Subject: Remote control mower for steep banks

We hire out grounds machinery from eleven depots. Customers mow road banks, dams and the ground below solar panels, and every year somebody slides down with a ride-on. We want a remote control tracked lawn mower for our fleet and for two partner firms, 300 a year in all. Hirers will drive it into kerbs, leave it in the rain and roll it over.

It should cut 800 mm wide, with the height set from the transmitter between 20 and 150 mm. It must climb and hold on 50 degree slopes and do at least 3.5 km/h on the level. Travel power is 2 kW. Anything electrical stays at 48 V nominal, which our fitters may work on. Sites have no mains supply, but crews carry petrol. We want 1.5 hours of mowing between stops.

Our trailers take 1,300 mm in length and in width, and 350 kg. The panels leave 750 mm of height. The recovery winch has shackles with 16 mm pins and must be able to drag a dead machine up the steepest bank.

Stones must stay under the machine. A stop button on the machine, or loss of radio, must stop travel and cutter. If it ends up on its back, it must not rest on anything that breaks or leaks. It is hosed down daily. Tracks and blades are changed in the yard with hand tools.

The works cost should stay under 4,500 euros, with little spent on tooling. We understand that you machine, weld, cut, form and paint metal yourselves, and have suppliers for castings, forgings, mouldings, pressings, rubber, springs, plating and electrical units.

# The design

**What fifty degrees asks for**

I budget 280 kg. On a 50 degree bank the tracks must pull 280 × 9.81 × sin 50 = 2,100 N. An eight-tooth sprocket on 60 mm pitch moves the track 480 mm a turn, so its pitch radius is 76 mm and each side needs 80 N m. I take 100 N m to cover rolling and mud.

The 2 kW gives one 1,000 W, 48 V brushless motor a side. At 3,000 r/min and 20:1 the sprocket turns at 150 r/min, which is 4.3 km/h. Rated torque is 3.2 × 20 × 0.75 = 48 N m and the driver allows 140 N m for a short time. So the bank is climbed on peak torque. The rated pull of both tracks, 2 × 48 / 0.076 = 1,260 N, balances the weight at about 27 degrees before rolling losses. To climb 50 degrees at rated torque the gear would have to be 33:1, which gives only 2.6 km/h. Each motor has a spring-applied brake for a dead machine. At the 316 kg estimated below it must hold 91 / 20 = 4.5 N m, and its rating is still to be had from the supplier.

**An 800 mm cutter between two tracks**

For cutting and travel together I want about 31 N m. The blade tips allow 2,290 r/min, so that is 7.4 kW. An hour of that from batteries would take eight packs of four 12 V, 20 Ah blocks, at 25 kg a pack. That breaks the 350 kg limit, so petrol turns the cutter.

A horizontal engine would need a right-angle drive to the blades. A vertical-shaft 452 cc single carries the rotor on its own crankshaft. If the engine sat on the chassis, its belt to the deck would change length with the cutting height. I put it on the deck and let everything rise together. Hydrostatic travel then loses too, because pump or hoses would have to follow 130 mm of lift. A belt from the crankshaft turns a 5 kW, 48 V generator, so travel power crosses to the chassis by cable.

The deck decides the plan. The tracks are 120 mm wide with 900 mm between them, which leaves 28 mm each side of the 844 mm deck. The engine hangs in a well 636 mm long. Five batteries, 31 kg, stand in a box ahead of it, and the electronics and gearmotors are behind.

One rotor needs no spindle housings or timing. A rigid bar would pass every stone's blow to the crankshaft, so two swinging blades hang on a carrier. Each pulls outward with roughly 0.35 kg × 0.33 m × (240 rad/s)² = 6.7 kN. An 18 mm bush spigot takes this in the carrier's bore, at about 53 MPa, so the bolt is not sheared. Skirts close all round the rotor and end 10 mm below the blades. Rubber flaps hang at both ends of the machine.

**Raising the engine with the grass**

The deck hangs from four bell cranks. A single actuator would need a cross shaft through the engine or the generator, so each side has its own 1,500 N self-locking actuator. The full lift uses 92 mm of its 100 mm stroke. The deck moves at most about twice as far as the rods, so their 3,000 N together gives it at least 1,500 N against about 900 N of weight. Springs on either side of each actuator's trunnion let the deck ride over bumps. Two 20 mm rods in flared bronze bushes locate it fore and aft, and springs on them carry part of its weight. All six springs are to be ordered shot-peened, which the model doesn't call for yet, since floating loads them millions of times.

**Running gear that can be opened in the yard**

Four cast wheels a side run in a folded channel. If half the machine lands on one wheel, each of its two 6202 bearings carries 770 N, which is light duty. Sealed bearings suit hirers who never grease. The idler's fork slides back 54 mm, so the track comes off without touching the drive. The gearbox is bolted on two faces, because the sprocket overhangs the outer one by 75 mm.

**Petrol, heat and slack**

The tank is a 152 mm tube along the left side and holds about 8.4 litres. With a full tank the cap lies below the fuel on a bank, so the vent valve opens outward only at 50 mbar. The muffler faces the battery box, and a bright galvanised shield rides on the deck between them, 16 mm from the can. The starter's leads and the fuel hose have loops that take up the lift.

**Three hundred a year, little tooling**

The cost aim rules out pressed panels and moulded covers. Nearly all structure is laser-cut and folded S235 or DC01, or sawn tube, welded and painted. One bulkhead outline serves both ends. Wheels and idlers are sand cast, since patterns are cheap and turning them from solid wastes metal. Shafts, hubs and pins are turned. Sprockets and blades are 450 HB wear plate. Engine, gearmotors, generator, actuators and tracks are catalogue units. Folded and welded assemblies never meet exactly, so boxes, guard and gearboxes have 1.5 to 2 mm gaps that are filled with shims.

The chassis is welded and coated first. Linkage, gearmotors and wheels follow, then the chassis is lowered over the finished deck. Tracks, boxes, tank and guard come last. The guard unbolts at four plates for engine work.

**Against the brief**

- Cut of 800 mm, 20 to 150 mm high: met. The guide springs are nearly closed at the lowest setting. With 2.8 mm wire I estimate a fatigue factor of 1.12 end to end, where 1.2 is usual, so the wire is 2.6 mm, which brings 1.12 × 2.8 / 2.6 = 1.2. That leaves nothing to spare, so the springs' life is to be tested.
- 50 degrees: torque is enough for short climbs, as 316 kg takes 91 N m a side, or 111 with rolling and mud, of the 140, but missed as continuous duty and with the deck raised. May long climbs pause to cool the motors, and banks over 40 degrees be cut at 20 mm only? Nose up with the deck raised, I estimate that it is at its tipping point, so such banks are for a low deck only. A tilt sensor on the relay board enforces this: beyond 40 degrees it stops travel until the lift has run down for 20 s, where the full 92 mm take 92 / 6 = 15 s, and then keeps it down. But lowering the deck's 93 kg by 130 mm brings the centre of mass down only 93 × 130 / 316 = 38 mm, from 350 / tan 50 = 294 mm, where 350 is its distance from the rear wheels. It then tips at 54 degrees, which one bump can reach, so the tracks need a longer base within the trailer's 1,300 mm, and a tilt test. Grip needs a friction of tan 50 = 1.2, so the tracks need steel spikes. Grip, the brakes' hold and the engine's oil supply and float carburettor at that tilt are to be tested, once the engine's maker has stated the tilt it allows.
- Speed: met, 4.3 km/h against 3.5. Travel power and voltage: met, 2 × 1,000 W at 48 V.
- 1.5 hours: at full load, with the engine governed, I expect 7.4 kW × 0.45 litres a kWh = 3.3 litres an hour, so 2.5 hours on the level. Nose down at 50 degrees the dip pipe, 118 mm behind the tank's middle, draws air with about 5.2 litres left, and the other 3.2 last only 3.2 / 3.3 = 1 hour. That is missed, so the tank needs a pickup that follows the fuel. To be tested.
- Size: met, within 1,300 mm each way. It is 1,149 mm long over the tow lugs and 1,169 mm wide over the bolts in the track beams. The guard is 700 mm high, under the panels' 750, and stands above the hose, whose crest reaches about 645 mm at the highest cut.
- Mass: 280 kg is the budget. I estimate the pieces themselves at nearer 316 kg. Both are under 350, but 6 kg of petrol, oil, cables, spikes, longer tracks, stronger arches and the other changes must fit into the 34 kg left. They are to be added up before release, and the first machine will be weighed.
- Recovery: missed. Two rear lugs have 20 mm holes for the 16 mm pins and are laid out for 1,100 N each, which is the pull of the budgeted 280 kg on the bank. But a dead machine's brakes lock its tracks, and dragging 316 kg on spikes then takes at least about 2,400 N a lug. Lugs and guard plates must be laid out with a margin over that, then tested.
- Stones: missed. The flaps cover 610 of the 900 mm between the tracks, and beside them the bulkheads end 75 mm above the ground, so the flaps must be widened, then tested. At 3,000 r/min the blade tips would run at 0.4 × 314 = 126 m/s, too fast where about 96 is the usual limit. So the engine is governed to 3,000 × 96 / 126 = 2,290 r/min, which leaves 7.4 of 9.7 kW. Pulleys of 157.5 mm on the engine and 86.5 mm on the generator, with an 832 mm belt, still turn the generator at 2,290 × 157.5 / 86.5 = 4,170 r/min. Whether 7.4 kW is enough to cut on a climb is to be tested.
- Stopping: missed for the cutter. The button and loss of radio drop the driver's supply, close the brakes and earth the ignition. But there is no blade clutch, so the rotor runs on. The engine needs a flywheel brake, which has to be matched to this rotor with its supplier, and run-down is to be tested. The button's head is red, on a yellow ring that sets it off from the red lid.
- On its back: missed. Resting still with 316 kg, the two arches see about 230 MPa, just under their yield of 235, so they must be sized for a roll. A roll to the left also lands on the fuel cap, which stands about 60 mm outside the arch, so the neck must move inward or get a guard. Their height is settled. With a crown at 625 mm the fuel hose would stand above it at the highest cut, and the engine only 12 mm below it on a sprung deck. At most that deck rises 25 mm further, to the cable ducts, and brings the hose to 645 + 25 = 670 mm. With the crown at 700 mm the arches are still 688 mm high there.
- Hosing: to be tested. Lids are sealed and boxes drain, but the control box's fan opening and air slots are the weak points. A bolted hood, open only below, keeps jets off the opening. The slots, only 16 mm from the moving generator cover, are missed: they need a baffle inside the box, and it has to be worked out how that fits between wall and leads and still passes the fan's air.
- Kerbs: not shown. The track meets them at the idler, whose fork and M12 tension screw are to be worked out for the blow.
- Yard service: blades and tracks come off with hand tools. To be timed.
- Works cost: not costed. Cut-and-fold structure, shared outlines and catalogue units serve it.

Two more points are open. No shaft joins the two lift sides, so they level only at their end switches, and need position sensors to stay level between them. The actuators' leads have just 10 mm or so of slack and must be longer.

**Not yet drawn**

- The model that follows lacks the longer tracks and their spikes, the stronger arches, tow lugs and guard plates, the flywheel brake, the slots' baffle, the wider flaps, the new fuel pickup, the fuel cap's protection, the lift's sensors and longer leads, and the springs' shot-peening.
- They hold up its release, and so do the costing and the buyer's answers on long climbs and low cutting.

design.py (build123d, millimetres) builds the pieces and their assembly, and ends with product, the parts list, where each made piece names the folder of its shop programs. Its other words: bodies: what moves as one, the first standing still; joins: how the copies of a body hold; joints: a tree, each at 0 in the pose drawn; stops: copies that meet at the end of a range; loops: pins that close a linkage; couples: gears, screws, belts and cables; rolls: how it runs on the floor; springs: their two ends; cables: drawn only; order: each copy with the way it comes from, and how far; show: about six seconds of the product at work; along: threaded on before the wire is fixed; yearly: how many are made in a year; spec: the ratings, loads, sizes and flows of such a product; drives: what moves each axis; tools: tool points with their payload. Part 1 of 5:

FILE: design.py
"""Radio-controlled tracked mower, 800 mm cut. +x is the rear, -y the tank side, z is up from the floor."""
import functools
import math

from build123d import *


SIDES = (-1, 1)  # left, right
ENDS = (-1, 1)  # front, rear
CLEAR = {3: 3.4, 4: 4.5, 5: 5.5, 6: 6.6, 8: 9, 10: 11, 12: 13.5}  # clearance holes
PIN_HOLE, BOLT_BORE, CROSS_HOLE, VENT_HOLE = 10.2, 12.2, 6.2, 4  # close holes for M10, M12 and 6 mm pins; vent for welding
KEY_PLAY = 0.06  # D10 keyways, so that a hub slides over its key
PITCH = {3: 0.5, 4: 0.7, 5: 0.8, 6: 1, 8: 1.25, 10: 1.5, 12: 1.75}

# ---- Chassis
PLATE = 5
WELL = 318  # half the length of the engine well
BAY_HALF = 318  # half the width between the side plates
BOX_SHIM_T, GUARD_SHIM_T, GEARBOX_SHIM_T, SHIM_EDGE = 1.5, 2, 2, 15  # room between welded assemblies, filled after fitting
BOX_HALF = BAY_HALF - BOX_SHIM_T
CHASSIS_TOP, CHASSIS_END = 365, 528
SIDE_Y = BAY_HALF + PLATE  # outside of the side plates
RAIL, RAIL_WALL, RAIL_Y, RAIL_Z = 40, 3, 294, 335
RAIL_TOP = RAIL_Z + RAIL / 2
RAIL_SLEEVE, KEEPER_SPACER = (18, 2.5), (14, 2.5)  # tubes (outside, wall) that bolts clamp through
RAIL_SINK = 21  # countersink for the sleeves' welds, which are dressed flush
GUSSET_TOP_Y, GUSSET_Y, GUSSET_KNEE_Z = 400, 440, 250
BULKHEAD_FOOT = (75, 140)  # where the bulkhead meets the track beam
ARCH_HALF, RAIL_VENT = 312, 8  # opening for the deck, and vent for welding the rails
DUCT, DUCT_Y = (35, 1.5), 290  # a tube under each rail carries the battery leads
DUCT_Z = RAIL_Z - RAIL / 2 - DUCT[0] / 2
SHELF_Y, FRONT_SHELF_Z = 435, 150
REAR_SHELF_Z, REAR_SHELF_END, CHEEK_TOP = 102, 450, 224  # each gearbox is bolted between its side plate and a cheek
END_PLATE_Z = (150, 310)
FLAP_BAR_T, FLAP_BAR_LOW, FLAP_BOLT_Z, FLAP_BOLT_Y = 3, 192, 212, (-292, -200, -67, 67, 200, 292)
FLAP_HALF, FLAP_T, FLAP_Z = 305, 6, (20, 232)
STRIP_Z, STRIP_T = (187, 225), 3
LEDGE_T, LEDGE_X, LEDGE_DROP, LEDGE_W = 4, (342, 516), 52, 32  # the battery box stands on two ledges
BOX_BOLT_X, BOX_BOLT_Z, LEDGE_BOLT_Z = (356, 503), 345, 226

# ---- Running gear
TRACK_Y, TRACK_W, TRACK_PITCH, TRACK_LINKS = 510, 120, 60, 37
CARCASS, CORD, LUG_H, BAND_W, BAND_H = 12, 9, 14, 26, 2  # CORD: the steel cords' depth under the inner face
WINDOW_L, WINDOW_W, WINDOW_SKIN, WINDOW_SLIT, PAD_L = 26, 18, 1.5, (24, 1.5), 24  # a slit skin closes each window; pads lie between them
HORN_Y, HORN_W, HORN_L, HORN_H = 20, 12, 26, 20
TREAD_LUG = [(-17, 59), (-3, 59), (-1, 45), (8, 35), (23, 35), (23, 21), (11, 21), (9, 15), (-3, 15), (-5, 29), (-17, 41)]
WHEEL_D, WHEEL_X, WHEEL_W, WHEEL_GAP = 120, (-350, -98, 98, 350), 96, 60
WHEEL_WAIST, WHEEL_RIM, WHEEL_DISH = 46, 5, 10
WHEEL_Z = WHEEL_D / 2 + CARCASS + LUG_H
BEARING_BORE, BEARING_D, BEARING_W = 15, 35, 11  # 6202-2RS
BEARING_SEAT, SEAT_DEPTH = BEARING_D - 0.02, BEARING_W + 0.1  # N7; deep enough that the axle bolts can't load the balls endwise
BEARING_SHOULDER, AXLE_COLLAR, AXLE_TAP, SPACER_D, SPACER_BORE, SPACER_L = 30, 20, 20, 21, 15.5, 15
BEAM_T, BEAM_W, BEAM_TOP, BEAM_LOW, BEAM_FRONT, BEAM_KNEE, BEAM_TIP = 4, 111, 156, 66, -285, 324, 376
BEAM_NOTCH = [(WELL, 27), (280, 15), (268, 0)]  # (x, half width) of the notch over the rear wheel
FRONT_CAP_X, REAR_CAP_X, CAP_ROOT_Y = (-266, -224), 226, 350  # plates across the beam's top that tie it to the bulkheads
DIAPHRAGM_X, DIAPHRAGM_LOW = (-280, 262), 104
CHANNEL_PLAY = 0.5  # a side, for what goes into a folded channel; the bolts draw the cheeks in
BEAM_IN = BEAM_W / 2 - BEAM_T
WHEEL_HALF = BEAM_IN - CHANNEL_PLAY
KEEPER_X, KEEPER_L, KEEPER_STUDS, KEEPER_STUD_Z, KEEPER_Z, KEEPER_T = 225, 122, 98, 82, (58, 96), 3
RAMP_W, RAMP_FLAT, RAMP_L, RAMP_ANGLE = 54, 4, 16, 35  # the keeper's ends are turned up for the horns
KEEPER_IN = BEAM_IN - CHANNEL_PLAY - KEEPER_T
KEEPER_SPACER_L = 2 * KEEPER_IN - CHANNEL_PLAY
TRACK_TOP = 243  # inner face of the upper run
IDLER_D, IDLER_X, IDLER_W, IDLER_WEB, IDLER_HUB = 124, -402, 24, 10, 52
IDLER_Z = TRACK_TOP - IDLER_D / 2
FORK_T, FORK_R, FORK_IN, FORK_H, FORK_RISE, FORK_X, FORK_NOSE = 5, 8, 30.5, 45, 4.5, -318, 20
IDLER_HALF = FORK_IN - CHANNEL_PLAY
STEM, STEM_L, GUIDE, GUIDE_WALL, GUIDE_X, NUT_PLATE_T = 30, 150, 35, 2, (-264, -110), 12  # the idler goes back 54 to take the track off
STEM_Z, TENSION_L, PACKER_L = BEAM_TOP + PLATE + GUIDE / 2, 100, 40
SPROCKET_X, SPROCKET_TEETH, SPROCKET_T = 432, 8, 12  # eight teeth
SPROCKET_ROOT = round(SPROCKET_TEETH * TRACK_PITCH / (2 * math.pi) - CORD, 1)
MUD_WINDOW_R, MUD_WINDOW = 53, (24, 12)
TOOTH_H, TOOTH_ROOT_W, TOOTH_TIP_W = 12, 20, 10
SPROCKET_Z = TRACK_TOP - SPROCKET_ROOT
HUB_D, HUB_FLANGE, HUB_FLANGE_T, HUB_OUT, HUB_PCD, HUB_RECESS, HUB_SEAT = 44, 84, 12, 28, 66, 36, 16
OUTPUT_D, OUTPUT_KEY = 25, (8, 7, 28)  # gearbox shaft with a DIN 6885 key

# ---- Gearmotors
MOTOR_Y, MOTOR_SQUARE, MOTOR_Z, MOTOR_CAP = 396, 110, (378, 510), (100, 10)
GEARBOX_BOLTS, GEARBOX_PAD, GEARBOX_TAP, GEARBOX_SNOUT = (84, 60), (108, 84), 22, 56
GEARBOX_Y = (SIDE_Y + GEARBOX_SHIM_T, SHELF_Y)  # its two mounting faces
WORM_OFFSET, WORM_RATIO, HELICAL_RATIO = 50, 10, 2
FILLER = (346, 408, 395)  # top of the oil filler

# ---- Guard
TUBE, CROSS_TUBE, TUBE_WALL, TUBE_R = 30, 25, 2, 3
GUARD_X, GUARD_Y, GUARD_TOP, GUARD_R, GUARD_LOW, CROSS_X = 570, 505, 700, 1955, 280, 322
RETURN_Y = 320
GUARD_PLATE_Y, GUARD_PLATE_TOP, GUARD_BOLT_Y, GUARD_BOLT_Z = 416, 318, (342, 400), 240
GUARD_PLATE_LOW = {-1: 218, 1: 150}
TOW_T, TOW_L, TOW_Z, TOW_HOLE, TOW_HOLE_Z = 12, 43, (250, 360), 20, 338

# ---- Boxes and lids
SHEET = 2
BOX_X = WELL + PLATE  # inner wall
BOX_L, BOX_FLOOR, SEAM, LID_H, LID_FLAT, LID_DROP, LID_GAP = 203, 262, 447, 66, 118, 31, 2
BOX_OUT = BOX_X + BOX_L
GASKET_T, GASKET_BACK = 3, (2, 6)  # a sponge seal, squeezed to LID_GAP; its back laps box and lid inside
DRAIN_HOLE, DRAINS, BATTERY_VENT_Y, BATTERY_VENT_Z = 6, (170, 560), (-40, -20, 0), 432
HINGE_Y, HINGE_L, HINGE_W, HINGE_T, HINGE_KNUCKLE, HINGE_BOLTS = 269, 62, 44, 2, 9, (45, 26)
HINGE_Z = SEAM + LID_GAP / 2
LATCH_Y, LATCH_Z, LATCH_RIVETS, LATCH_REACH, CATCH_RIVETS = 296, 438, (11, 36), 25, (9.5, 14)
GROMMET_HOLE, RIVET_HOLE, STANDOFF_HOLE, CLINCH_HOLE = 25, 4.2, 4.2, 6.4
GATE_GLAND, LIFT_GLAND, GLAND_PLAY = (25, 29, 26), (16, 19, 22), 0.4  # thread, flats, height; they grip the cables that move
HEAVY, PHASES, SIGNAL, LIGHT, AERIAL = 7, 10, 5, 4, 2  # cables; PHASES is three single cores in a sleeve
MOTOR_GROMMET, LIFT_ENTRY = (498, 385), (350, 400)  # (x, z) in the end walls
DECK_ENTRY, AIR_SLOT_Z = (132, 368), 404  # (y, z) in the inner wall, below the generator cover's top at its lowest
GLAND_NOTCH = 40  # in the bulkhead's top edge, round each of these glands
FAN_Y, FAN_Z, FAN_SIZE, FAN_T, FAN_BORE, FAN_BOLTS, FILTER_T = -195, 335, 120, 38, 115, 105, 8
HOOD_D, HOOD_Z, HOOD_FOOT, HOOD_BOLTS = 40, (-66, 64), 20, (146, 90)  # splash hood over the fan's opening; heights from the fan's middle
BREAKER_Y, BREAKER_Z, BREAKER_W, BREAKER_H, BREAKER_NOSE, BREAKER_DEEP, BREAKER_SCREWS, BREAKER_BRACKET_T = 221, 346, 108, 80, 45, 50, 130, 1
METER_X, METER_Y, METER_HOLE, METER_D = 391, 76, 52, 60
BUTTON_X, BUTTON_HOLE = 367, 22.3
STOP_LABEL = (60, 30, 1)  # outside, bore and thickness of the yellow ring round the stop button
BATTERY, BATTERY_PAD, PAD_SQUEEZE, STRAP_W, STRAP_T, STRAP_FOOT = (181, 77, 170), 8, 1, 40, 3, 36
BATTERY_X = -BOX_X - BOX_L / 2
BATTERY_Y = [k * BATTERY[1] for k in range(-2, 3)]
STRAP_BOLT_Y = 2.5 * BATTERY[1] + 24
# units on the control box's floor: x, y, length, width, height, screw places
UNITS = {
    "Track driver": (403, -165, 140, 190, 55, [(x, y) for x in (-58, 58) for y in (-83, 83)]),
    "Rectifier": (385, 5, 100, 100, 50, [(-38, -38), (38, 38)]),
    "Converter": (482, -25, 66, 74, 32, [(0, -27), (0, 27)]),
    "Contactor": (485, 70, 56, 60, 70, [(0, -20), (0, 20)]),
    "Starter solenoid": (400, 280, 40, 60, 50, [(0, -20), (0, 20)]),
}
TERMINALS, TERMINAL_IN, TERMINAL_H = {"Track driver": 8, "Rectifier": 8, "Converter": 4, "Contactor": 2, "Starter solenoid": 3}, 12, 10
# the driver's keyed plugs: size, and the terminals where their sockets stand
PLUGS, PLUG_H, SOCKET_H = {"Motor plug": ((14, 18), (0, 7)), "Sensor plug": ((9, 16), (1, 6)), "Radio plug": ((7, 10), (4,))}, 22, 10
BATTERY_POST, POST_TAP = (16, 24, 6), 10  # from the end, from the middle, high; depth of its M5 thread
FUSE_TAB, FUSE_BODY, LUG_BARREL = 2, (12, 46), (10, 26)  # the main fuses sit on the plus posts, lugs on the minus posts
RECEIVER, RECEIVER_Z = (47, 26, 15), 410  # high on the rear wall
BOARD_AT, BOARD, BOARD_SCREWS, STANDOFF_L = (388, 162), (100, 160, 1.6), [(x, y) for x in (-45, 45) for y in (-75, -20, 75)], 10
BOARD_PLUGS = {name: (side * 42, y) for side, names in ((-1, ("supply", "right lift", "left lift", "ignition", "radio")), (1, ("solenoid", "fan", "contactor", "stop", "meter"))) for name, y in zip(names, (59, 44, 29, 5, -53))}

# ---- Deck and cutter; the heights hold at the drawn cut of 110
BLADE_Z, CUT_RANGE, CUT_D = 110, (20, 150), 800
DECK_Z, DECK_T, DECK_HALF, DECK_FLAT, SKIRT_T, SKIRT_LOW = 215, 4, 422, 195, 3, 100
SKIRT_H = DECK_Z - DECK_T - SKIRT_LOW  # skirts and lips close all round the blades and end below them
DECK_HOLE, DOUBLER, DOUBLER_T = 56, (160, 110), 5  # close round the cutter hub; plates under the guide rods
ENGINE_Z, ENGINE_BOLTS, ENGINE_PILOT = 262, 90, 72  # four bolts on a 254 circle
BRIDGE_T, BRIDGE_X, BRIDGE_HALF, BRIDGE_FOOT, BRIDGE_BOLT_X, BRIDGE_BOLT_Y = 5, (-140, 308), 158, 205, (-100, 110), 186
CRANK_D, CRANK_END, CRANK_KEY, CRANK_THREAD = 25.4, 175, (6.35, 6.35, 70), (11.11, 1.27)  # 1 inch shaft, 7/16-20 end thread
GENERATOR_X, GENERATOR_D, GENERATOR_H, GENERATOR_BOLTS, GENERATOR_SHAFT, GENERATOR_KEY = 221.5, 144, 175, 42, 19, (6, 6, 20)
SLIDE, SLIDE_T, SLIDE_STUDS, SLIDE_TRAVEL, STUD_D, STUD_L = (132, 226), 5, (64, 196), (-14, 16), 6, 20  # the generator's plate slides to tension the belt
GENERATOR_Z = ENGINE_Z + SLIDE_T
BELT_Z, BELT_W, BELT_H, BELT_TOP, BELT_L = 236, 11, 10, 2.8, 832  # XPA section, width and length on the datum line
PULLEY_W, PULLEY_D, GROOVE_ANGLES, GROOVE_DEPTH = 20, (157.5, 86.5), (38, 34), 13.8  # engine and generator, ISO 4183 SPA grooves
PULLEY_LOW, PULLEY_TOP = BELT_Z - PULLEY_W / 2, ENGINE_Z - 6
CUTTER_HUB_D, CUTTER_FLANGE, CUTTER_FLANGE_T, CUTTER_SPIGOT, CUTTER_BOLT_R, CUTTER_BORE_L, CUTTER_RELIEF = 50, 100, 14, 40, 38, 55, 32
CARRIER_T, CARRIER_W, CARRIER_END_W, BLADE_PIVOT = 8, 110, 64, 260
CLAMP_D, CLAMP_T, CLAMP_BOSS, CLAMP_BORE = 50, 6, 10, 11.5
BLADE_T, BLADE_W, BLADE_EDGE, BLADE_BEVEL = 4, 56, (45, 8), 30
BLADE_BORE, BLADE_COLLAR, BLADE_SPIGOT, BLADE_BOLT_L = 26, (40, 4), 18, 35  # the bush's spigot takes the blade's pull
SUNK_HEAD = 2.24 * 12  # ISO 10642 M12; it lies inside the bush
WING_X, WING_L, WING_ANGLE, WING_R = (62, 128), 26, 25, 14
BLADE_L = round(math.sqrt((CUT_D / 2) ** 2 - (BLADE_W / 2 + BLADE_EDGE[1]) ** 2) - BLADE_PIVOT, 1)
PLAY = 0.3  # end play of links and blades on their bushes
CARRIER_Z = BLADE_Z + BLADE_T + PLAY
COVER_X, COVER_TOP, COVER_LOW, COVER_TAPER, COVER_SCREW_X, COVER_SCREW_Z = (152, 307), 493, 228, 22, (195, 265), 239
MUFFLER = ((-286, -116), (108, 204), (56, 146))  # its can, from the crankshaft's axis at the engine's mounting face
SHIELD_GAP, SHIELD_LAP = 16, 12  # a heat shield rides on the deck so far ahead of the can, and laps it by so much
SHIELD_W, SHIELD_H = MUFFLER[1][1] - MUFFLER[1][0] + 2 * SHIELD_LAP, ENGINE_Z + MUFFLER[2][1] + SHIELD_LAP - DECK_Z
SHIELD_LEG, SHIELD_R = (100, 60), 6  # its leg is narrower, to let the hanger's nut in
SHIELD_WING = (64, 24, 130)  # its depth below and above, and the height from which it is narrow for the exhaust pipe
SHIELD_T, SHIELD_FOOT, SHIELD_STUD_OUT, SHIELD_HOLE = 3, 32, 18, 8  # thick enough not to ring with the engine
SHIELD_STUDS = [(SHIELD_STUD_OUT, SHIELD_STUD_OUT), (SHIELD_STUD_OUT, SHIELD_LEG[0] - SHIELD_FOOT / 2), (SHIELD_WING[0] - SHIELD_FOOT / 2, -SHIELD_T - SHIELD_STUD_OUT)]

# ---- Lift
PIVOT_X, CRANK_Y, CRANK_T = (-168, 290), 250, 8
CRANK_UP, CRANK_LEAN, CRANK_OUT, CRANK_RISE = 100, 18, 125, 14  # two arms: length and angle as drawn
BAR_T, BAR_W, LINK_R, HANGER_L, LUG_AHEAD = 5, 28, 14, 125, 105
BUSH_D, SLEEVE_D, SLEEVE_BODY, TRUNNION_D, TRUNNION_PIN, TRUNNION_FLATS, TRUNNION_BACK = 16, 18, 24, 28, 16, 20, 101
BUSH_L = CRANK_T + 2 * PLAY
ACTUATOR_PIN, EYE_W, LUG_T, LUG_HOLE, LUG_FOOT = (220, 416), 20, 5, 10.5, (205, 285)
ACTUATOR_TUBE, ACTUATOR_EYE, ACTUATOR_ROD, ACTUATOR_ROD_END = 168, 220, 20, 232  # along the actuator from its pin
SOCKET, SOCKET_D, EXTENSION_D, EXTENSION_END, SPRING_END = (208, 246), 28, 15, 442, 420
# wire, outside; active coils, free length. The difference of the two preloads bears the deck
LIFT_SPRING, LIFT_SPRING_COILS, FLOAT_SPRING, FLOAT_SPRING_COILS = (4.2, 25), (13, 114), (3.2, 25), (9, 74)
ROD_Y, ROD_D, ROD_TOP, ROD_PIN_Z, ROD_FLANGE, ROD_FLANGE_T, ROD_PCD = 352, 20, 531, 519, 70, 6, 50
TAB_T, TAB_ROOT, TAB_TIP, TAB_END, TAB_GUSSET = 8, 84, 40, 378, (58, 28, 4)
GUIDE_BUSH = (28, 20, 36, 3)  # outside, length, flange, flange thickness
GUIDE_PLAY, GUIDE_LAND, GUIDE_FLARE = 0.5, (-8, -2), 7  # a short land between two flares lets the deck tilt 4 degrees without binding
GUIDE_SPRING, GUIDE_SPRING_COILS = (2.6, 33), (15, 200)
ROD_WASHER_Z = ROD_PIN_Z - 6

# ---- Fuel tank
TANK_Y, TANK_Z, TANK_D, TANK_WALL, TANK_HALF = -465, 432, 152, 2, 246
NECK_D, NECK_HOLE, NECK_BORE, NECK_TILT, NECK_SPAN, NECK_THREAD, CAP_D, CAP_H = 40, 38, 32, 33, (68, 128), (14, 2), 68, 22
HOSE, HOSE_BORE, NIPPLE = 11, 6.3, 7  # 1/4 inch fuel hose, and the spigots that it is pushed onto
DIP_X, DIP_D, DIP_RISE, DIP_R, DIP_BEND, DIP_TIP = 118, NIPPLE, 12, 16, 65, 22
FOOT_Z, FOOT_W, FOOT_L, FOOT_UP, FOOT_T, TANK_BOLT_X, TANK_BOLTS, MOUNT_T = 364, 86, 50, 44, 3, 283, 58, 5
BRACKET_T, BRACKET_L, BRACKET_Y, BRACKET_FOLD, BRACKET_DROP, BRACKET_BOLT_Y, BRACKET_BOLT_Z = 5, 52, (-515, -328), 72, 46, (345, 383), 328


def polar(r, degrees):
    return Vector(r * math.cos(math.radians(degrees)), r * math.sin(math.radians(degrees)))


def meet(p, a, q, b, side):
    """The point that lies a from p and b from q, left (1) or right (-1) of the line from p to q."""
    d = (q - p).length
    u, along = (q - p) / d, (a * a - b * b + d * d) / (2 * d)
    return p + u * along + Vector(-u.Y, u.X) * side * math.sqrt(a * a - along * along)


def heading(v):
    return math.degrees(math.atan2(v.Y, v.X))


# The linkage in the side view (x, z), from a crank's pivot
CRANK_TOP_PIN = polar(CRANK_UP, 90 + CRANK_LEAN)
CRANK_OUT_PIN = polar(CRANK_OUT, 180 - CRANK_RISE)
LUG_PIN = Vector(-LUG_AHEAD, CRANK_OUT_PIN.Y - math.sqrt(HANGER_L**2 - (CRANK_OUT_PIN.X + LUG_AHEAD) ** 2))
PIVOTS = [Vector(x, RAIL_Z) for x in PIVOT_X]
BAR_L = PIVOT_X[1] - PIVOT_X[0]


def linkage(rise):
    """With the deck so much above its drawn height: the turn of cranks, hangers and actuator about +y, and the rod's travel."""
    def pose(up):
        lug = LUG_PIN + Vector(0, up)
        out = meet(Vector(0, 0), CRANK_OUT, lug, HANGER_L, -1)
        turn = heading(-out) + CRANK_RISE
        reach = PIVOTS[0] + polar(CRANK_UP, 90 + CRANK_LEAN + turn) + Vector(TRUNNION_BACK - ACTUATOR_PIN[0], -ACTUATOR_PIN[1])
        return -turn, -heading(lug - out), -heading(-reach), reach.length
    return [a - b for a, b in zip(pose(rise), pose(0))]


TRUNNION_AT = PIVOTS[0] + CRANK_TOP_PIN + Vector(TRUNNION_BACK, 0)
ACTUATOR_WAY = (TRUNNION_AT - Vector(ACTUATOR_PIN)).normalized()
TRUNNION_S = (TRUNNION_AT - Vector(ACTUATOR_PIN)).length
SHORT_SPRING_L = TRUNNION_S - TRUNNION_FLATS / 2 - SOCKET[1]
LONG_SPRING_L = SPRING_END - TRUNNION_S - TRUNNION_FLATS / 2
GUIDE_SPRING_L = ROD_WASHER_Z - RAIL_TOP - GUIDE_BUSH[3]


def arch_z(x, depth=0):
    """Height of the guard's arch at x, so deep under its top face."""
    return GUARD_TOP - GUARD_R + math.sqrt((GUARD_R - depth) ** 2 - x * x)


GUARD_MITRE = math.degrees(math.atan2(arch_z(GUARD_X) - arch_z(GUARD_X - TUBE, TUBE), TUBE))
LEG_L = (arch_z(GUARD_X) + arch_z(GUARD_X - TUBE, TUBE)) / 2 - GUARD_LOW - TUBE / 2
RETURN_L = GUARD_Y - TUBE / 2 - RETURN_Y

X, Y, Z = Vector(1, 0, 0), Vector(0, 1, 0), Vector(0, 0, 1)
LOW = (Align.CENTER, Align.CENTER, Align.MIN)
HIGH = (Align.CENTER, Align.CENTER, Align.MAX)


# ---------------------------------------------------------------- sketches and bodies that several pieces share
def folded(points, thickness, radius=None):
    """The section of a bent sheet: points on its middle line, bends of that inside radius (one thickness if none)."""
    with BuildSketch() as section:
        with BuildLine():
            FilletPolyline(*points, radius=(radius or thickness) + thickness / 2)
        trace(line_width=thickness)
    return section.sketch


def outline(points, radius=0):
    """A polygon, with its corners rounded."""
    area = sum(a[0] * b[1] - a[1] * b[0] for a, b in zip(map(tuple, points), map(tuple, points[1:] + points[:1])))
    with BuildSketch() as shape:
        Polygon(*points[:: 1 if area > 0 else -1], align=None)
        if radius:
            fillet(shape.vertices(), radius)
    return shape.sketch


def runs(circles, grow=0):
    """The straight runs of a band round (centre, radius) circles, anticlockwise."""
    out = []
    for (p, r), (q, s) in zip(circles, circles[1:] + circles[:1]):
        normal = polar(1, heading(q - p) - 90 + math.degrees(math.asin((r - s) / (q - p).length)))
        out.append((p + normal * (r + grow), q + normal * (s + grow)))
    return out


def wrapped(circles, grow=0):
    """What such a band encloses."""
    lines = runs(circles, grow)
    with BuildSketch() as shape:
        with BuildLine():
            for (a, b), (c, _) in zip(lines, lines[1:] + lines[:1]):
                Line(a, b)
                TangentArc(b, c, tangent=b - a)
        make_face()
    return shape.sketch


def square_tube(size, wall, radius):
    with BuildSketch() as section:
        RectangleRounded(size, size, radius)
        RectangleRounded(size - 2 * wall, size - 2 * wall, radius - wall, mode=Mode.SUBTRACT)
    return section.sketch


def turned(points):
    """A body of revolution about z through (diameter, z) points."""
    with BuildPart() as body:
        with BuildSketch(Plane.XZ):
            add(outline([(d / 2, z) for d, z in points]))
        revolve(axis=Axis.Z)
    return body.part


def sleeve(outside, bore, length, edge=0.5):
    return turned([(bore, 0), (outside - 2 * edge, 0), (outside, edge), (outside, length - edge), (outside - 2 * edge, length), (bore, length)] if edge else [(bore, 0), (outside, 0), (outside, length), (bore, length)])


def mirrored(part):
    with BuildPart() as other:
        add(part)
        mirror(about=Plane.XZ, mode=Mode.REPLACE)
    return other.part


def drill(plane, places, diameter, depth=None):
    """Round holes square to a plane, to be subtracted: right through, or so deep each way."""
    with BuildPart() as holes:
        with BuildSketch(plane):
            with Locations(*places):
                Circle(diameter / 2)
        extrude(amount=depth or 2000, both=True)
    return holes.part


def grid(a, b, centre=(0, 0)):
    return [(centre[0] + i * a / 2, centre[1] + k * b / 2) for i in (-1, 1) for k in (-1, 1)]


def keyway_top(bore, key):
    """From the axis to the floor of a hub's keyway."""
    return bore / 2 + key[1] * 0.45 + 0.15


# ---------------------------------------------------------------- chassis
def make_side_rail():
    with BuildPart() as rail:
        with BuildSketch(Plane.YZ):
            add(square_tube(RAIL, RAIL_WALL, RAIL_WALL + 1))
        extrude(amount=WELL, both=True)
        with Locations(*[Plane((x, s * RAIL / 2, 0), z_dir=Y * s) for x in PIVOT_X for s in SIDES]):
            CounterSinkHole(RAIL_SLEEVE[0] / 2, RAIL_SINK / 2, RAIL / 2, 90)
    return rail.part


def pipe(tube, length):
    outside, wall = tube
    return sleeve(outside, outside - 2 * wall, length, 0)


def make_rail_sleeve():
    return pipe(RAIL_SLEEVE, RAIL)


def make_cable_duct():
    return pipe(DUCT, 2 * WELL)


def make_bulkhead():
    beam = TRACK_Y - BEAM_W / 2
    half = [(ARCH_HALF, BOX_FLOOR), (ARCH_HALF, BULKHEAD_FOOT[0]), (beam, BULKHEAD_FOOT[0]), (beam, BULKHEAD_FOOT[1]), (GUSSET_Y, BULKHEAD_FOOT[1] + 15), (GUSSET_Y, GUSSET_KNEE_Z), (GUSSET_TOP_Y, CHASSIS_TOP)]
    with BuildPart() as plate:
        with BuildSketch(Plane.YZ) as shape:
            add(outline(half + [(-y, z) for y, z in reversed(half)]))
            fillet(shape.vertices().filter_by(lambda v: v.Y in (BOX_FLOOR, CHASSIS_TOP)), 6)
            with Locations(*[(s * RAIL_Y, RAIL_Z) for s in SIDES]):
                Circle(RAIL_VENT / 2, mode=Mode.SUBTRACT)
            with Locations(*[(s * DUCT_Y, DUCT_Z) for s in SIDES]):
                Circle(DUCT[0] / 2 - DUCT[1], mode=Mode.SUBTRACT)
            with Locations(*[(s * y, BRACKET_BOLT_Z) for s in SIDES for y in BRACKET_BOLT_Y]):
                Circle(CLEAR[8] / 2, mode=Mode.SUBTRACT)
            with Locations(*[(s * DECK_ENTRY[0], DECK_ENTRY[1]) for s in SIDES]):
                Circle(GLAND_NOTCH / 2, mode=Mode.SUBTRACT)
        extrude(amount=PLATE / 2, both=True)
    return plate.part


def side_plate(end, shelf_z, shelf_end):
    """A right-hand side plate with its shelf folded outward; the origin is on its inner face, at the floor."""
    knee = shelf_z + 3 * PLATE
    with BuildPart() as plate:
        with BuildSketch(Plane.YZ.offset(end * BOX_X)):
            add(folded([(PLATE / 2, knee), (PLATE / 2, shelf_z + PLATE / 2), (SHELF_Y - BAY_HALF, shelf_z + PLATE / 2)], PLATE, 6))
        extrude(amount=end * (shelf_end - BOX_X))
        wall = [(BOX_X, knee), (shelf_end, knee)] + [(CHASSIS_END, END_PLATE_Z[0])] * (shelf_end < CHASSIS_END) + [(CHASSIS_END, CHASSIS_TOP), (BOX_X, CHASSIS_TOP)]
        with BuildSketch(Plane.XZ):
            add(outline([(end * x, z) for x, z in wall]))
            with Locations(*[(end * x, z) for x in BOX_BOLT_X for z in ((BOX_BOLT_Z, LEDGE_BOLT_Z) if end < 0 else (BOX_BOLT_Z,))]):
                Circle(CLEAR[8] / 2, mode=Mode.SUBTRACT)
            if end > 0:
                with Locations(*grid(*GEARBOX_BOLTS, (SPROCKET_X, SPROCKET_Z))):
                    Circle(CLEAR[10] / 2, mode=Mode.SUBTRACT)
        extrude(amount=-PLATE)
    return plate.part


def make_front_side_plate_right():
    return side_plate(-1, FRONT_SHELF_Z, CHASSIS_END)


def make_front_side_plate_left():
    return mirrored(make_front_side_plate_right())


def make_rear_side_plate_right():
    return side_plate(1, REAR_SHELF_Z, REAR_SHELF_END)


def make_rear_side_plate_left():
    return mirrored(make_rear_side_plate_right())


def make_gearbox_cheek():
    """It stands along the rear shelf's outer edge, between bulkhead and end plate; the gearbox's snout drops into its slot."""
    slot = GEARBOX_SNOUT + 1
    with BuildPart() as cheek:
        with BuildSketch(Plane.XZ) as shape:
            add(outline([(BOX_X, REAR_SHELF_Z), (REAR_SHELF_END, REAR_SHELF_Z), (CHASSIS_END, END_PLATE_Z[0]), (CHASSIS_END, CHEEK_TOP), (BOX_X, CHEEK_TOP)]))
            with Locations((SPROCKET_X, CHEEK_TOP)):
                SlotCenterToCenter(2 * (CHEEK_TOP - SPROCKET_Z), slot, rotation=90, mode=Mode.SUBTRACT)
            fillet(shape.vertices().group_by(Axis.Y)[-1].sort_by(Axis.X)[1:3], 5)
            with Locations(*grid(*GEARBOX_BOLTS, (SPROCKET_X, SPROCKET_Z))):
                Circle(CLEAR[10] / 2, mode=Mode.SUBTRACT)
        extrude(amount=PLATE / 2, both=True)
    return cheek.part


def shim(holes, bolt, thickness):
    """A packing plate round bolt holes, which are given from its middle."""
    with BuildPart() as plate:
        with BuildSketch():
            RectangleRounded(*[2 * (max(axis) + SHIM_EDGE) for axis in zip(*holes)], 5)
            with Locations(*holes):
                Circle(CLEAR[bolt] / 2, mode=Mode.SUBTRACT)
        extrude(amount=thickness)
    return plate.part


def make_gearbox_shim():
    return shim(grid(*GEARBOX_BOLTS), 10, GEARBOX_SHIM_T)


def make_box_shim():
    return shim([(e * (BOX_BOLT_X[1] - BOX_BOLT_X[0]) / 2, 0) for e in ENDS], 8, BOX_SHIM_T)


def make_guard_shim():
    return shim([(s * (GUARD_BOLT_Y[1] - GUARD_BOLT_Y[0]) / 2, 0) for s in SIDES], 10, GUARD_SHIM_T)


def bolt_plate(y0, y1, z0, z1):
    """An upright plate with the guard's two bolt holes, rounded on its outer edge."""
    with BuildPart() as plate:
        with BuildSketch(Plane.YZ) as shape:
            add(outline([(y0, z0), (y1, z0), (y1, z1), (y0, z1)]))
            fillet(shape.vertices().group_by(Axis.X)[-1], 10)
            with Locations(*[(y, GUARD_BOLT_Z) for y in GUARD_BOLT_Y]):
                Circle(CLEAR[10] / 2, mode=Mode.SUBTRACT)
        extrude(amount=PLATE / 2, both=True)
    return plate.part


def make_end_plate():
    return bolt_plate(BAY_HALF, SHELF_Y + PLATE, *END_PLATE_Z)


def make_flap_bar():
    with BuildPart() as bar:
        with BuildSketch(Plane.YZ):
            with Locations((0, (FLAP_BAR_LOW + BOX_FLOOR) / 2)):
                Rectangle(2 * BAY_HALF, BOX_FLOOR - FLAP_BAR_LOW)
            with Locations(*[(y, FLAP_BOLT_Z) for y in FLAP_BOLT_Y]):
                Circle(CLEAR[6] / 2, mode=Mode.SUBTRACT)
        extrude(amount=FLAP_BAR_T / 2, both=True)
    return bar.part


def flap_layer(low, top, thickness):
    with BuildPart() as layer:
        with BuildSketch(Plane.YZ):
            with Locations((0, (low + top) / 2)):
                RectangleRounded(2 * FLAP_HALF, top - low, 2)
            with Locations(*[(y, FLAP_BOLT_Z) for y in FLAP_BOLT_Y]):
                Circle(3.5, mode=Mode.SUBTRACT)
        extrude(amount=thickness)
    return layer.part


def make_flap():
    return flap_layer(*FLAP_Z, FLAP_T)


def make_flap_strip():
    return flap_layer(*STRIP_Z, STRIP_T)


def make_box_ledge():
    with BuildPart() as ledge:
        with BuildSketch(Plane.YZ):
            add(folded([(-LEDGE_T / 2, -LEDGE_DROP), (-LEDGE_T / 2, -LEDGE_T / 2), (-LEDGE_W, -LEDGE_T / 2)], LEDGE_T))
        extrude(amount=(LEDGE_X[1] - LEDGE_X[0]) / 2, both=True)
        add(drill(Plane.XZ, [(s * (BOX_BOLT_X[1] - BOX_BOLT_X[0]) / 2, LEDGE_BOLT_Z - BOX_FLOOR) for s in ENDS], CLEAR[8]), mode=Mode.SUBTRACT)
    return ledge.part


def beam_notch():
    half = [(BEAM_KNEE, BEAM_NOTCH[0][1])] + BEAM_NOTCH
    return outline(half + [(x, -y) for x, y in reversed(half[:-1])])


def make_track_beam():
    web, knee = BEAM_W / 2 - BEAM_T / 2, BEAM_TOP - 2 * BEAM_T - 2
    half = [(BEAM_KNEE, knee), (BEAM_TIP, WHEEL_Z - 4), (BEAM_TIP - 12, BEAM_LOW)]
    with BuildPart() as beam:
        with BuildSketch(Plane.YZ.offset(BEAM_FRONT)):
            add(folded([(-web, knee), (-web, BEAM_TOP - BEAM_T / 2), (web, BEAM_TOP - BEAM_T / 2), (web, knee)], BEAM_T))
        extrude(amount=BEAM_KNEE - BEAM_FRONT)
        with BuildSketch(Plane.XY.offset(BEAM_TOP)):
            add(beam_notch())
        extrude(amount=-BEAM_T, mode=Mode.SUBTRACT)
        with BuildSketch(Plane.XZ.offset(-web), Plane.XZ.offset(web)) as cheek:
            add(outline(half + [(-x, z) for x, z in reversed(half)]))
            fillet(cheek.vertices().filter_by(lambda v: v.Y < knee or v.X < 0), 8)
            with Locations(*[(x, WHEEL_Z) for x in WHEEL_X], *[(e * KEEPER_X + k * KEEPER_STUDS / 2, KEEPER_STUD_Z) for e in ENDS for k in ENDS]):
                Circle(CLEAR[8] / 2, mode=Mode.SUBTRACT)
        extrude(amount=BEAM_T / 2, both=True)
    return beam.part


def make_beam_diaphragm():
    half, top = BEAM_IN - 0.2, BEAM_TOP - BEAM_T
    with BuildPart() as plate:
        with BuildSketch(Plane.YZ) as shape:
            add(outline([(-half, DIAPHRAGM_LOW), (half, DIAPHRAGM_LOW), (half, top), (-half, top)]))
            chamfer(shape.vertices().group_by(Axis.Y)[-1], BEAM_T + 1)
        extrude(amount=BEAM_T / 2, both=True)
    return plate.part


# The caps are drawn at the right, from the track's middle; their inner edges keep clear of the deck's corners
def make_front_beam_cap():
    (front, rear), edge, root = FRONT_CAP_X, BEAM_W / 2, CAP_ROOT_Y - TRACK_Y
    with BuildPart() as cap:
        with BuildSketch():
            add(outline([(rear, edge), (front, edge), (front, 10 - edge), (-WELL, GUSSET_Y - TRACK_Y), (-WELL, root), (rear, root + WELL + rear)]))
        extrude(amount=PLATE / 2, both=True)
    return cap.part


def make_rear_beam_cap():
    edge, root = BEAM_W / 2, CAP_ROOT_Y - TRACK_Y
    with BuildPart() as cap:
        with BuildSketch():
            add(outline([(REAR_CAP_X, edge), (REAR_CAP_X, root + WELL - REAR_CAP_X), (WELL, root), (WELL, edge)]))
            add(beam_notch(), mode=Mode.SUBTRACT)
        extrude(amount=PLATE / 2, both=True)
    return cap.part


def make_track_keeper():
    """A channel between two road wheels that keeps the track's horns down."""
    web, knee = KEEPER_IN + KEEPER_T / 2, Vector(KEEPER_L / 2 + RAMP_FLAT, KEEPER_Z[0])
    tip = knee + polar(RAMP_L, RAMP_ANGLE)
    with BuildPart() as keeper:
        with BuildSketch(Plane.YZ):
            add(folded([(-web, KEEPER_Z[1]), (-web, KEEPER_Z[0]), (web, KEEPER_Z[0]), (web, KEEPER_Z[1])], KEEPER_T))
        extrude(amount=KEEPER_L / 2, both=True)
        with BuildSketch(Plane.XZ):
            add(folded([(-tip.X, tip.Y), (-knee.X, knee.Y), knee, tip], KEEPER_T))
        extrude(amount=RAMP_W / 2, both=True)
        add(drill(Plane.XZ, [(k * KEEPER_STUDS / 2, KEEPER_STUD_Z) for k in ENDS], CLEAR[8]), mode=Mode.SUBTRACT)
    return keeper.part


def make_keeper_spacer():
    return pipe(KEEPER_SPACER, KEEPER_SPACER_L)


def make_tension_guide():
    with BuildPart() as guide:
        with BuildSketch(Plane.YZ):
            add(square_tube(GUIDE, GUIDE_WALL, GUIDE_WALL + 1))
        extrude(amount=GUIDE_X[1] - GUIDE_X[0])
    return guide.part


def make_guide_packer():
    with BuildPart() as packer:
        Box(PACKER_L, GUIDE, PLATE, align=LOW)
    return packer.part

def make_tension_plate():
    with BuildPart() as plate:
        with BuildSketch(Plane.YZ):
            RectangleRounded(GUIDE + 2 * PLATE, GUIDE + 2 * PLATE, 2)
            Circle(6, mode=Mode.SUBTRACT)  # M12
        extrude(amount=NUT_PLATE_T)
    return plate.part


def make_fork_stem():
    with BuildPart() as stem:
        with BuildSketch(Plane.YZ):
            RectangleRounded(STEM, STEM, 2)
        extrude(amount=STEM_L)
    return stem.part


def make_idler_fork():
    arm, back = FORK_IN + FORK_T / 2, FORK_X - IDLER_X - FORK_T / 2
    with BuildPart() as fork:
        with BuildSketch(Plane.XY.offset(FORK_RISE)):
            add(folded([(-FORK_NOSE, -arm), (back, -arm), (back, arm), (-FORK_NOSE, arm)], FORK_T, FORK_R))
        extrude(amount=FORK_H / 2, both=True)
        add(drill(Plane.XZ, [(0, 0)], CLEAR[8]), mode=Mode.SUBTRACT)
    return fork.part


def make_rod_tab():
    root = RAIL_Y + RAIL / 2 - ROD_Y
    with BuildPart() as tab:
        with BuildSketch() as shape:
            add(outline([(-TAB_ROOT / 2, root), (TAB_ROOT / 2, root), (TAB_TIP / 2, TAB_END - ROD_Y), (-TAB_TIP / 2, TAB_END - ROD_Y)]))
            fillet(shape.vertices().group_by(Axis.Y)[-1], 6)
            Circle(GUIDE_BUSH[0] / 2, mode=Mode.SUBTRACT)
        extrude(amount=-TAB_T)
    return tab.part


def make_tab_gusset():
    length, depth, thickness = TAB_GUSSET
    with BuildPart() as gusset:
        with BuildSketch(Plane.XZ):
            add(outline([(0, 0), (0, -depth), (length, -thickness), (length, 0)]))
        extrude(amount=thickness / 2, both=True)
    return gusset.part


def make_actuator_lug():
    x0, x1, low = LUG_FOOT[0] - ACTUATOR_PIN[0], LUG_FOOT[1] - ACTUATOR_PIN[0], RAIL_TOP - ACTUATOR_PIN[1]
    with BuildPart() as lug:
        with BuildSketch(Plane.XZ) as shape:
            add(outline([(x0, low), (x1, low), (-x0, -x0), (x0, -x0)]))
            fillet(shape.vertices().group_by(Axis.Y)[-1], 12)
            Circle(LUG_HOLE / 2, mode=Mode.SUBTRACT)
        extrude(amount=LUG_T / 2, both=True)
    return lug.part


# ---------------------------------------------------------------- running gear
def bearing_bore(face):
    """The bore of a wheel with a 6202 seat under each face, as (diameter, z) from the top down."""
    upper = [(BEARING_D + 1, face), (BEARING_SEAT, face - 0.5), (BEARING_SEAT, face - SEAT_DEPTH), (BEARING_SHOULDER, face - SEAT_DEPTH)]
    return upper + [(d, -z) for d, z in reversed(upper)]


WHEEL_WAIST_LINE = [(WHEEL_WAIST, WHEEL_GAP / 2 - 10), (WHEEL_WAIST + 8, WHEEL_GAP / 2 - 5.5), (WHEEL_D, WHEEL_GAP / 2)]
IDLER_WEB_LINE = [(IDLER_D - 18, IDLER_W / 2), (IDLER_D - 24, IDLER_WEB / 2), (IDLER_HUB + 8, IDLER_WEB / 2), (IDLER_HUB, IDLER_HALF - SPACER_L)]


def make_road_wheel():
    face, rim = WHEEL_HALF - SPACER_L, WHEEL_W / 2
    dish = WHEEL_D - 2 * WHEEL_RIM
    upper = [*WHEEL_WAIST_LINE, (WHEEL_D, rim - 1), (WHEEL_D - 2, rim), (dish, rim), (dish - 6, rim - WHEEL_DISH), (BEARING_D + 14, rim - WHEEL_DISH), (BEARING_D + 10, face)]
    return turned([(d, -z) for d, z in reversed(upper)] + upper + bearing_bore(face))


def webbed(points):
    """The idler's body, with the corners of its web rounded for casting."""
    with BuildPart() as body:
        add(turned(points))
        fillet(body.edges().filter_by(GeomType.CIRCLE).filter_by(lambda edge: abs(abs(edge.arc_center.Z) - IDLER_WEB / 2) < 0.01), 3)
    return body.part


def make_idler():
    face = IDLER_HALF - SPACER_L
    upper = [(IDLER_D, IDLER_W / 2 - 2), (IDLER_D - 4, IDLER_W / 2), *IDLER_WEB_LINE]
    return webbed([(d, -z) for d, z in reversed(upper)] + upper + bearing_bore(face))


def axle(half):
    """A fixed axle whose spacers end half from its middle; both ends are tapped M8."""
    end, collar = half - 0.3, half - SPACER_L - BEARING_W
    upper = [(AXLE_COLLAR, collar), (BEARING_BORE, collar), (BEARING_BORE, end - 0.8), (BEARING_BORE - 1.6, end), (8, end), (8, end - AXLE_TAP), (6.8, end - AXLE_TAP), (6.8, end - AXLE_TAP - 4), (0, end - AXLE_TAP - 5.2)]
    return turned([(d, -z) for d, z in reversed(upper)] + upper)


def make_wheel_axle():
    return axle(WHEEL_HALF)


def make_idler_axle():
    return axle(IDLER_HALF)


def make_bearing_spacer():
    return sleeve(SPACER_D, SPACER_BORE, SPACER_L)


def make_sprocket():
    with BuildPart() as sprocket:
        with BuildSketch() as shape:
            Circle(SPROCKET_ROOT)
            with PolarLocations(SPROCKET_ROOT - 2, SPROCKET_TEETH, start_angle=90):
                add(outline([(0, -TOOTH_ROOT_W / 2), (TOOTH_H + 2, -TOOTH_TIP_W / 2), (TOOTH_H + 2, TOOTH_TIP_W / 2), (0, TOOTH_ROOT_W / 2)]))
            fillet(shape.vertices(), 2)
            Circle(HUB_D / 2 + 0.2, mode=Mode.SUBTRACT)
            with PolarLocations(HUB_PCD / 2, 3, start_angle=90):
                Circle(CLEAR[8] / 2, mode=Mode.SUBTRACT)
            with PolarLocations(MUD_WINDOW_R, SPROCKET_TEETH, start_angle=90):
                SlotOverall(*MUD_WINDOW, rotation=90, mode=Mode.SUBTRACT)
        extrude(amount=SPROCKET_T / 2, both=True)
    return sprocket.part


def make_sprocket_hub():
    back, seat = -SPROCKET_T / 2 - HUB_FLANGE_T, -SPROCKET_T / 2
    with BuildPart() as hub:
        add(turned([(OUTPUT_D + 1, back), (HUB_FLANGE - 2, back), (HUB_FLANGE, back + 1), (HUB_FLANGE, seat), (HUB_D, seat), (HUB_D, HUB_OUT - 1), (HUB_D - 2, HUB_OUT), (HUB_RECESS, HUB_OUT), (HUB_RECESS, HUB_SEAT), (OUTPUT_D, HUB_SEAT), (OUTPUT_D, back + 0.5)]))
        Box(keyway_top(OUTPUT_D, OUTPUT_KEY), OUTPUT_KEY[0] + KEY_PLAY, 100, align=(Align.MIN, Align.CENTER, Align.CENTER), mode=Mode.SUBTRACT)
        add(drill(Plane.XY, [polar(HUB_PCD / 2, 90 + k * 120) for k in range(3)], 8), mode=Mode.SUBTRACT)  # M8
    return hub.part


# ---------------------------------------------------------------- guard
def make_guard_arch():
    radius, turn = GUARD_R - TUBE / 2, math.degrees(math.asin((GUARD_X + TUBE) / GUARD_R))
    with BuildPart() as arch:
        with BuildSketch(Plane.YZ):
            add(square_tube(TUBE, TUBE_WALL, TUBE_R))
        revolve(axis=Axis((0, 0, -radius), (0, 1, 0)), revolution_arc=turn)
        mitre = (GUARD_X - TUBE / 2, 0, GUARD_LOW + TUBE + LEG_L - GUARD_TOP)
        split(bisect_by=Plane(mitre, z_dir=(-math.sin(math.radians(GUARD_MITRE)), 0, math.cos(math.radians(GUARD_MITRE)))))
        mirror(about=Plane.YZ)
    return arch.part


def make_guard_leg_right():
    """Mitred to the arch above and to the return below; it serves rear right and front left."""
    with BuildPart() as leg:
        with BuildSketch(Plane.XY.offset(-TUBE)):
            add(square_tube(TUBE, TUBE_WALL, TUBE_R))
        extrude(amount=LEG_L + 2 * TUBE)
        split(bisect_by=Plane((0, 0, 0), z_dir=(0, 1, 1)))
        split(bisect_by=Plane((0, 0, LEG_L), z_dir=(math.sin(math.radians(GUARD_MITRE)), 0, -math.cos(math.radians(GUARD_MITRE)))))
    return leg.part


def make_guard_leg_left():
    return mirrored(make_guard_leg_right())


def make_guard_return():
    with BuildPart() as tube:
        with BuildSketch(Plane.XZ):
            add(square_tube(TUBE, TUBE_WALL, TUBE_R))
        extrude(amount=-RETURN_L - TUBE)
        split(bisect_by=Plane((0, RETURN_L, 0), z_dir=(0, -1, -1)))
    return tube.part


def make_guard_cross_tube():
    with BuildPart() as tube:
        with BuildSketch(Plane.XZ):
            add(square_tube(CROSS_TUBE, TUBE_WALL, TUBE_R))
        extrude(amount=GUARD_Y - TUBE, both=True)
        with Locations((0, 0, -CROSS_TUBE / 2)):
            Cylinder(VENT_HOLE / 2, 3 * TUBE_WALL, mode=Mode.SUBTRACT)  # vent for welding
    return tube.part


def make_front_guard_plate():
    return bolt_plate(RETURN_Y, GUARD_PLATE_Y, GUARD_PLATE_LOW[-1], GUARD_PLATE_TOP)


def make_rear_guard_plate():
    return bolt_plate(RETURN_Y, GUARD_PLATE_Y, GUARD_PLATE_LOW[1], GUARD_PLATE_TOP)


def make_tow_lug():
    with BuildPart() as lug:
        with BuildSketch(Plane.XZ) as shape:
            add(outline([(0, TOW_Z[0]), (TOW_L, TOW_Z[0]), (TOW_L, TOW_Z[1]), (0, TOW_Z[1])], 3))
            with Locations((TOW_L / 2, TOW_HOLE_Z)):
                Circle(TOW_HOLE / 2, mode=Mode.SUBTRACT)
        extrude(amount=TOW_T / 2, both=True)
    return lug.part


# ---------------------------------------------------------------- boxes and lids; x runs from the inner wall outward
def box_wrapper():
    """Floor and outer wall in one."""
    h = SHEET / 2
    with BuildPart() as box:
        with BuildSketch(Plane.XZ):
            add(folded([(SHEET, BOX_FLOOR + h), (BOX_L - h, BOX_FLOOR + h), (BOX_L - h, SEAM)], SHEET))
        extrude(amount=BOX_HALF - SHEET, both=True)
        add(drill(Plane.YZ.offset(BOX_L), [(s * HINGE_Y + k * HINGE_BOLTS[0] / 2, HINGE_Z - HINGE_BOLTS[1] / 2) for s in SIDES for k in SIDES], CLINCH_HOLE, 5), mode=Mode.SUBTRACT)
        add(drill(Plane.XY.offset(BOX_FLOOR), grid(*DRAINS, (BOX_L / 2, 0)), DRAIN_HOLE, 5), mode=Mode.SUBTRACT)
    return box.part


def box_wall():
    with BuildPart() as wall:
        with BuildSketch(Plane.YZ):
            with Locations((0, (BOX_FLOOR + SEAM) / 2)):
                Rectangle(2 * (BOX_HALF - SHEET), SEAM - BOX_FLOOR)
            with Locations(*[(s * DUCT_Y, DUCT_Z) for s in SIDES]):
                Circle(GROMMET_HOLE / 2, mode=Mode.SUBTRACT)
            with Locations(*[(s * LATCH_Y, LATCH_Z - z) for s in SIDES for z in LATCH_RIVETS]):
                Circle(RIVET_HOLE / 2, mode=Mode.SUBTRACT)
        extrude(amount=SHEET)
    return wall.part


def make_battery_box_wall():
    with BuildPart() as wall:
        add(box_wall())
        add(drill(Plane.YZ, [(-y, BATTERY_VENT_Z) for y in BATTERY_VENT_Y], DRAIN_HOLE), mode=Mode.SUBTRACT)
    return wall.part


def make_control_box_wall():
    with BuildPart() as wall:
        add(box_wall())
        with BuildSketch(Plane.YZ):
            with Locations((0, AIR_SLOT_Z)):  # the fan's air leaves here, behind the generator cover
                with GridLocations(16, 0, 15, 1):
                    SlotOverall(50, 8, rotation=90)
            with Locations(*[(s * DECK_ENTRY[0], DECK_ENTRY[1]) for s in SIDES]):
                Circle((GATE_GLAND[0] + GLAND_PLAY) / 2)
        extrude(amount=SHEET, mode=Mode.SUBTRACT)
    return wall.part


def make_battery_box():
    with BuildPart() as box:
        add(box_wrapper())
        add(drill(Plane.XY.offset(BOX_FLOOR), [(-BATTERY_X - BOX_X, s * STRAP_BOLT_Y) for s in SIDES], CLEAR[6], 5), mode=Mode.SUBTRACT)
    return box.part


def make_control_box():
    rear, floor = Plane.YZ.offset(BOX_L), Plane.XY.offset(BOX_FLOOR)
    with BuildPart() as box:
        add(box_wrapper())
        add(drill(rear, [(FAN_Y, FAN_Z)], FAN_BORE, 5), mode=Mode.SUBTRACT)
        add(drill(rear, grid(FAN_BOLTS, FAN_BOLTS, (FAN_Y, FAN_Z)), CLEAR[4], 5), mode=Mode.SUBTRACT)
        add(drill(rear, grid(*HOOD_BOLTS, (FAN_Y, FAN_Z)), CLINCH_HOLE, 5), mode=Mode.SUBTRACT)
        add(drill(rear, [(BREAKER_Y + s * BREAKER_SCREWS / 2, BREAKER_Z) for s in SIDES], CLEAR[5], 5), mode=Mode.SUBTRACT)
        with BuildSketch(rear):
            with Locations((BREAKER_Y, BREAKER_Z)):
                Rectangle(BREAKER_W + 1, BREAKER_NOSE + 1)
        extrude(amount=-SHEET, mode=Mode.SUBTRACT)
        add(drill(floor, [(x - BOX_X + u, y + v) for x, y, *_, screws in UNITS.values() for u, v in screws], CLEAR[5], 5), mode=Mode.SUBTRACT)
        add(drill(floor, [(BOARD_AT[0] - BOX_X + u, BOARD_AT[1] + v) for u, v in BOARD_SCREWS], STANDOFF_HOLE, 5), mode=Mode.SUBTRACT)
    return box.part


def make_battery_box_end():
    with BuildPart() as wall:
        with BuildSketch(Plane.XZ) as shape:
            add(outline([(0, BOX_FLOOR), (BOX_L, BOX_FLOOR), (BOX_L, SEAM), (0, SEAM)]))
            fillet(shape.vertices().group_by(Axis.Y)[0].sort_by(Axis.X)[-1], 2 * SHEET)
            with Locations(*[(x - BOX_X, BOX_BOLT_Z) for x in BOX_BOLT_X]):
                Circle(CLEAR[8] / 2, mode=Mode.SUBTRACT)
            with Locations((MOTOR_GROMMET[0] - BOX_X, MOTOR_GROMMET[1])):
                Circle(GROMMET_HOLE / 2, mode=Mode.SUBTRACT)
        extrude(amount=SHEET / 2, both=True)
    return wall.part


def make_control_box_end():
    with BuildPart() as wall:
        add(make_battery_box_end())
        add(drill(Plane.XZ, [(LIFT_ENTRY[0] - BOX_X, LIFT_ENTRY[1])], LIFT_GLAND[0] + GLAND_PLAY), mode=Mode.SUBTRACT)
    return wall.part


LID_SLOPE = math.atan2(LID_DROP, BOX_L - LID_FLAT)


def make_battery_lid():
    h = SHEET / 2
    crease, shoulder = LID_FLAT - h * math.tan(LID_SLOPE / 2), LID_H - LID_DROP - h * math.tan((math.pi / 2 - LID_SLOPE) / 2)
    with BuildPart() as lid:
        with BuildSketch(Plane.XZ):
            add(folded([(h, LID_GAP), (h, LID_H - h), (crease, LID_H - h), (BOX_L - h, shoulder), (BOX_L - h, LID_GAP)], SHEET))
        extrude(amount=BOX_HALF - SHEET, both=True)
        add(drill(Plane.YZ, [(s * LATCH_Y + k * CATCH_RIVETS[1] / 2, LATCH_Z + LATCH_REACH + CATCH_RIVETS[0] - SEAM) for s in SIDES for k in SIDES], RIVET_HOLE, 5), mode=Mode.SUBTRACT)
        add(drill(Plane.YZ.offset(BOX_L), [(s * HINGE_Y + k * HINGE_BOLTS[0] / 2, HINGE_Z + HINGE_BOLTS[1] / 2 - SEAM) for s in SIDES for k in SIDES], CLEAR[5], 5), mode=Mode.SUBTRACT)
    return lid.part


def make_control_lid():
    with BuildPart() as lid:
        add(make_battery_lid())
        add(drill(Plane.XY, [(METER_X - BOX_X, s * METER_Y) for s in SIDES], METER_HOLE), mode=Mode.SUBTRACT)
        add(drill(Plane.XY, [(BUTTON_X - BOX_X, 0)], BUTTON_HOLE), mode=Mode.SUBTRACT)
    return lid.part


def make_lid_end():
    with BuildPart() as wall:
        with BuildSketch(Plane.XZ) as shape:
            add(outline([(0, LID_GAP), (BOX_L, LID_GAP), (BOX_L, LID_H - LID_DROP), (LID_FLAT, LID_H), (0, LID_H)]))
            fillet(shape.vertices().filter_by(lambda v: v.Y > 2 * LID_GAP), 2 * SHEET)
        extrude(amount=SHEET / 2, both=True)
    return wall.part


def make_lid_gasket():
    """A T section: the stem lies between the edges of box and lid, the back is stuck inside the box."""
    back, lap = GASKET_BACK
    with BuildPart() as gasket:
        for inset, wide, low, high in ((0, SHEET, 0, GASKET_T), (SHEET, back, -lap, LID_GAP + lap)):
            with BuildSketch(Plane((BOX_L / 2, 0, low))):
                Rectangle(BOX_L - 2 * inset, 2 * (BOX_HALF - inset))
                Rectangle(BOX_L - 2 * (inset + wide), 2 * (BOX_HALF - inset - wide), mode=Mode.SUBTRACT)
            extrude(amount=high - low)
    return gasket.part


def hat(inside, height, foot, thickness, width, holes, hole):
    """A strap across y that is folded over something inside wide and height high, with a foot each side."""
    web, h = inside / 2 + thickness / 2, thickness / 2
    with BuildPart() as strap:
        with BuildSketch(Plane.YZ):
            add(folded([(-web - foot, h), (-web, h), (-web, height + h), (web, height + h), (web, h), (web + foot, h)], thickness))
        extrude(amount=width / 2, both=True)
        add(drill(Plane.XY, [(0, s * holes / 2) for s in SIDES], hole), mode=Mode.SUBTRACT)
    return strap.part


def make_battery_strap():
    return hat(5 * BATTERY[1] + 1, BATTERY[2] + BATTERY_PAD - PAD_SQUEEZE, STRAP_FOOT, STRAP_T, STRAP_W, 2 * STRAP_BOLT_Y, CLEAR[6])


def make_battery_pad():
    with BuildPart() as pad:
        Box(STRAP_W, 5 * BATTERY[1] - 8, BATTERY_PAD, align=LOW)
    return pad.part


def make_breaker_bracket():
    """35 wide, as the rail that the breaker is made for."""
    return hat(BREAKER_W + 4, BREAKER_DEEP, 16, BREAKER_BRACKET_T, 35, BREAKER_SCREWS, CLEAR[5])


def make_fan_hood():
    """It is open below only. The origin is on the box, at the fan's middle."""
    h, web, (low, top) = SHEET / 2, FAN_SIZE / 2 + SHEET, HOOD_Z
    with BuildPart() as hood:
        with BuildSketch(Plane.XY.offset(low)):
            add(folded([(h, -web - HOOD_FOOT), (h, -web), (HOOD_D - h, -web), (HOOD_D - h, web), (h, web), (h, web + HOOD_FOOT)], SHEET))
        extrude(amount=top - low)
        with Locations((0, 0, top)):  # the roof
            Box(HOOD_D - 1.5 * h, 2 * web - h, SHEET, align=(Align.MIN, Align.CENTER, Align.MAX))
        add(drill(Plane.YZ, grid(*HOOD_BOLTS), CLEAR[5]), mode=Mode.SUBTRACT)
    return hood.part


def make_relay_board():
    with BuildPart() as board:
        with BuildSketch():
            Rectangle(*BOARD[:2])
            with Locations(*BOARD_SCREWS):
                Circle(1.6, mode=Mode.SUBTRACT)
        extrude(amount=BOARD[2])
    return board.part


# ---------------------------------------------------------------- deck and cutter
ROD_BOLTS = [polar(ROD_PCD / 2, 90 + k * 120) for k in range(3)]
SHIELD_AT = Vector(MUFFLER[0][0] - SHIELD_GAP, MUFFLER[1][0] - SHIELD_LAP)
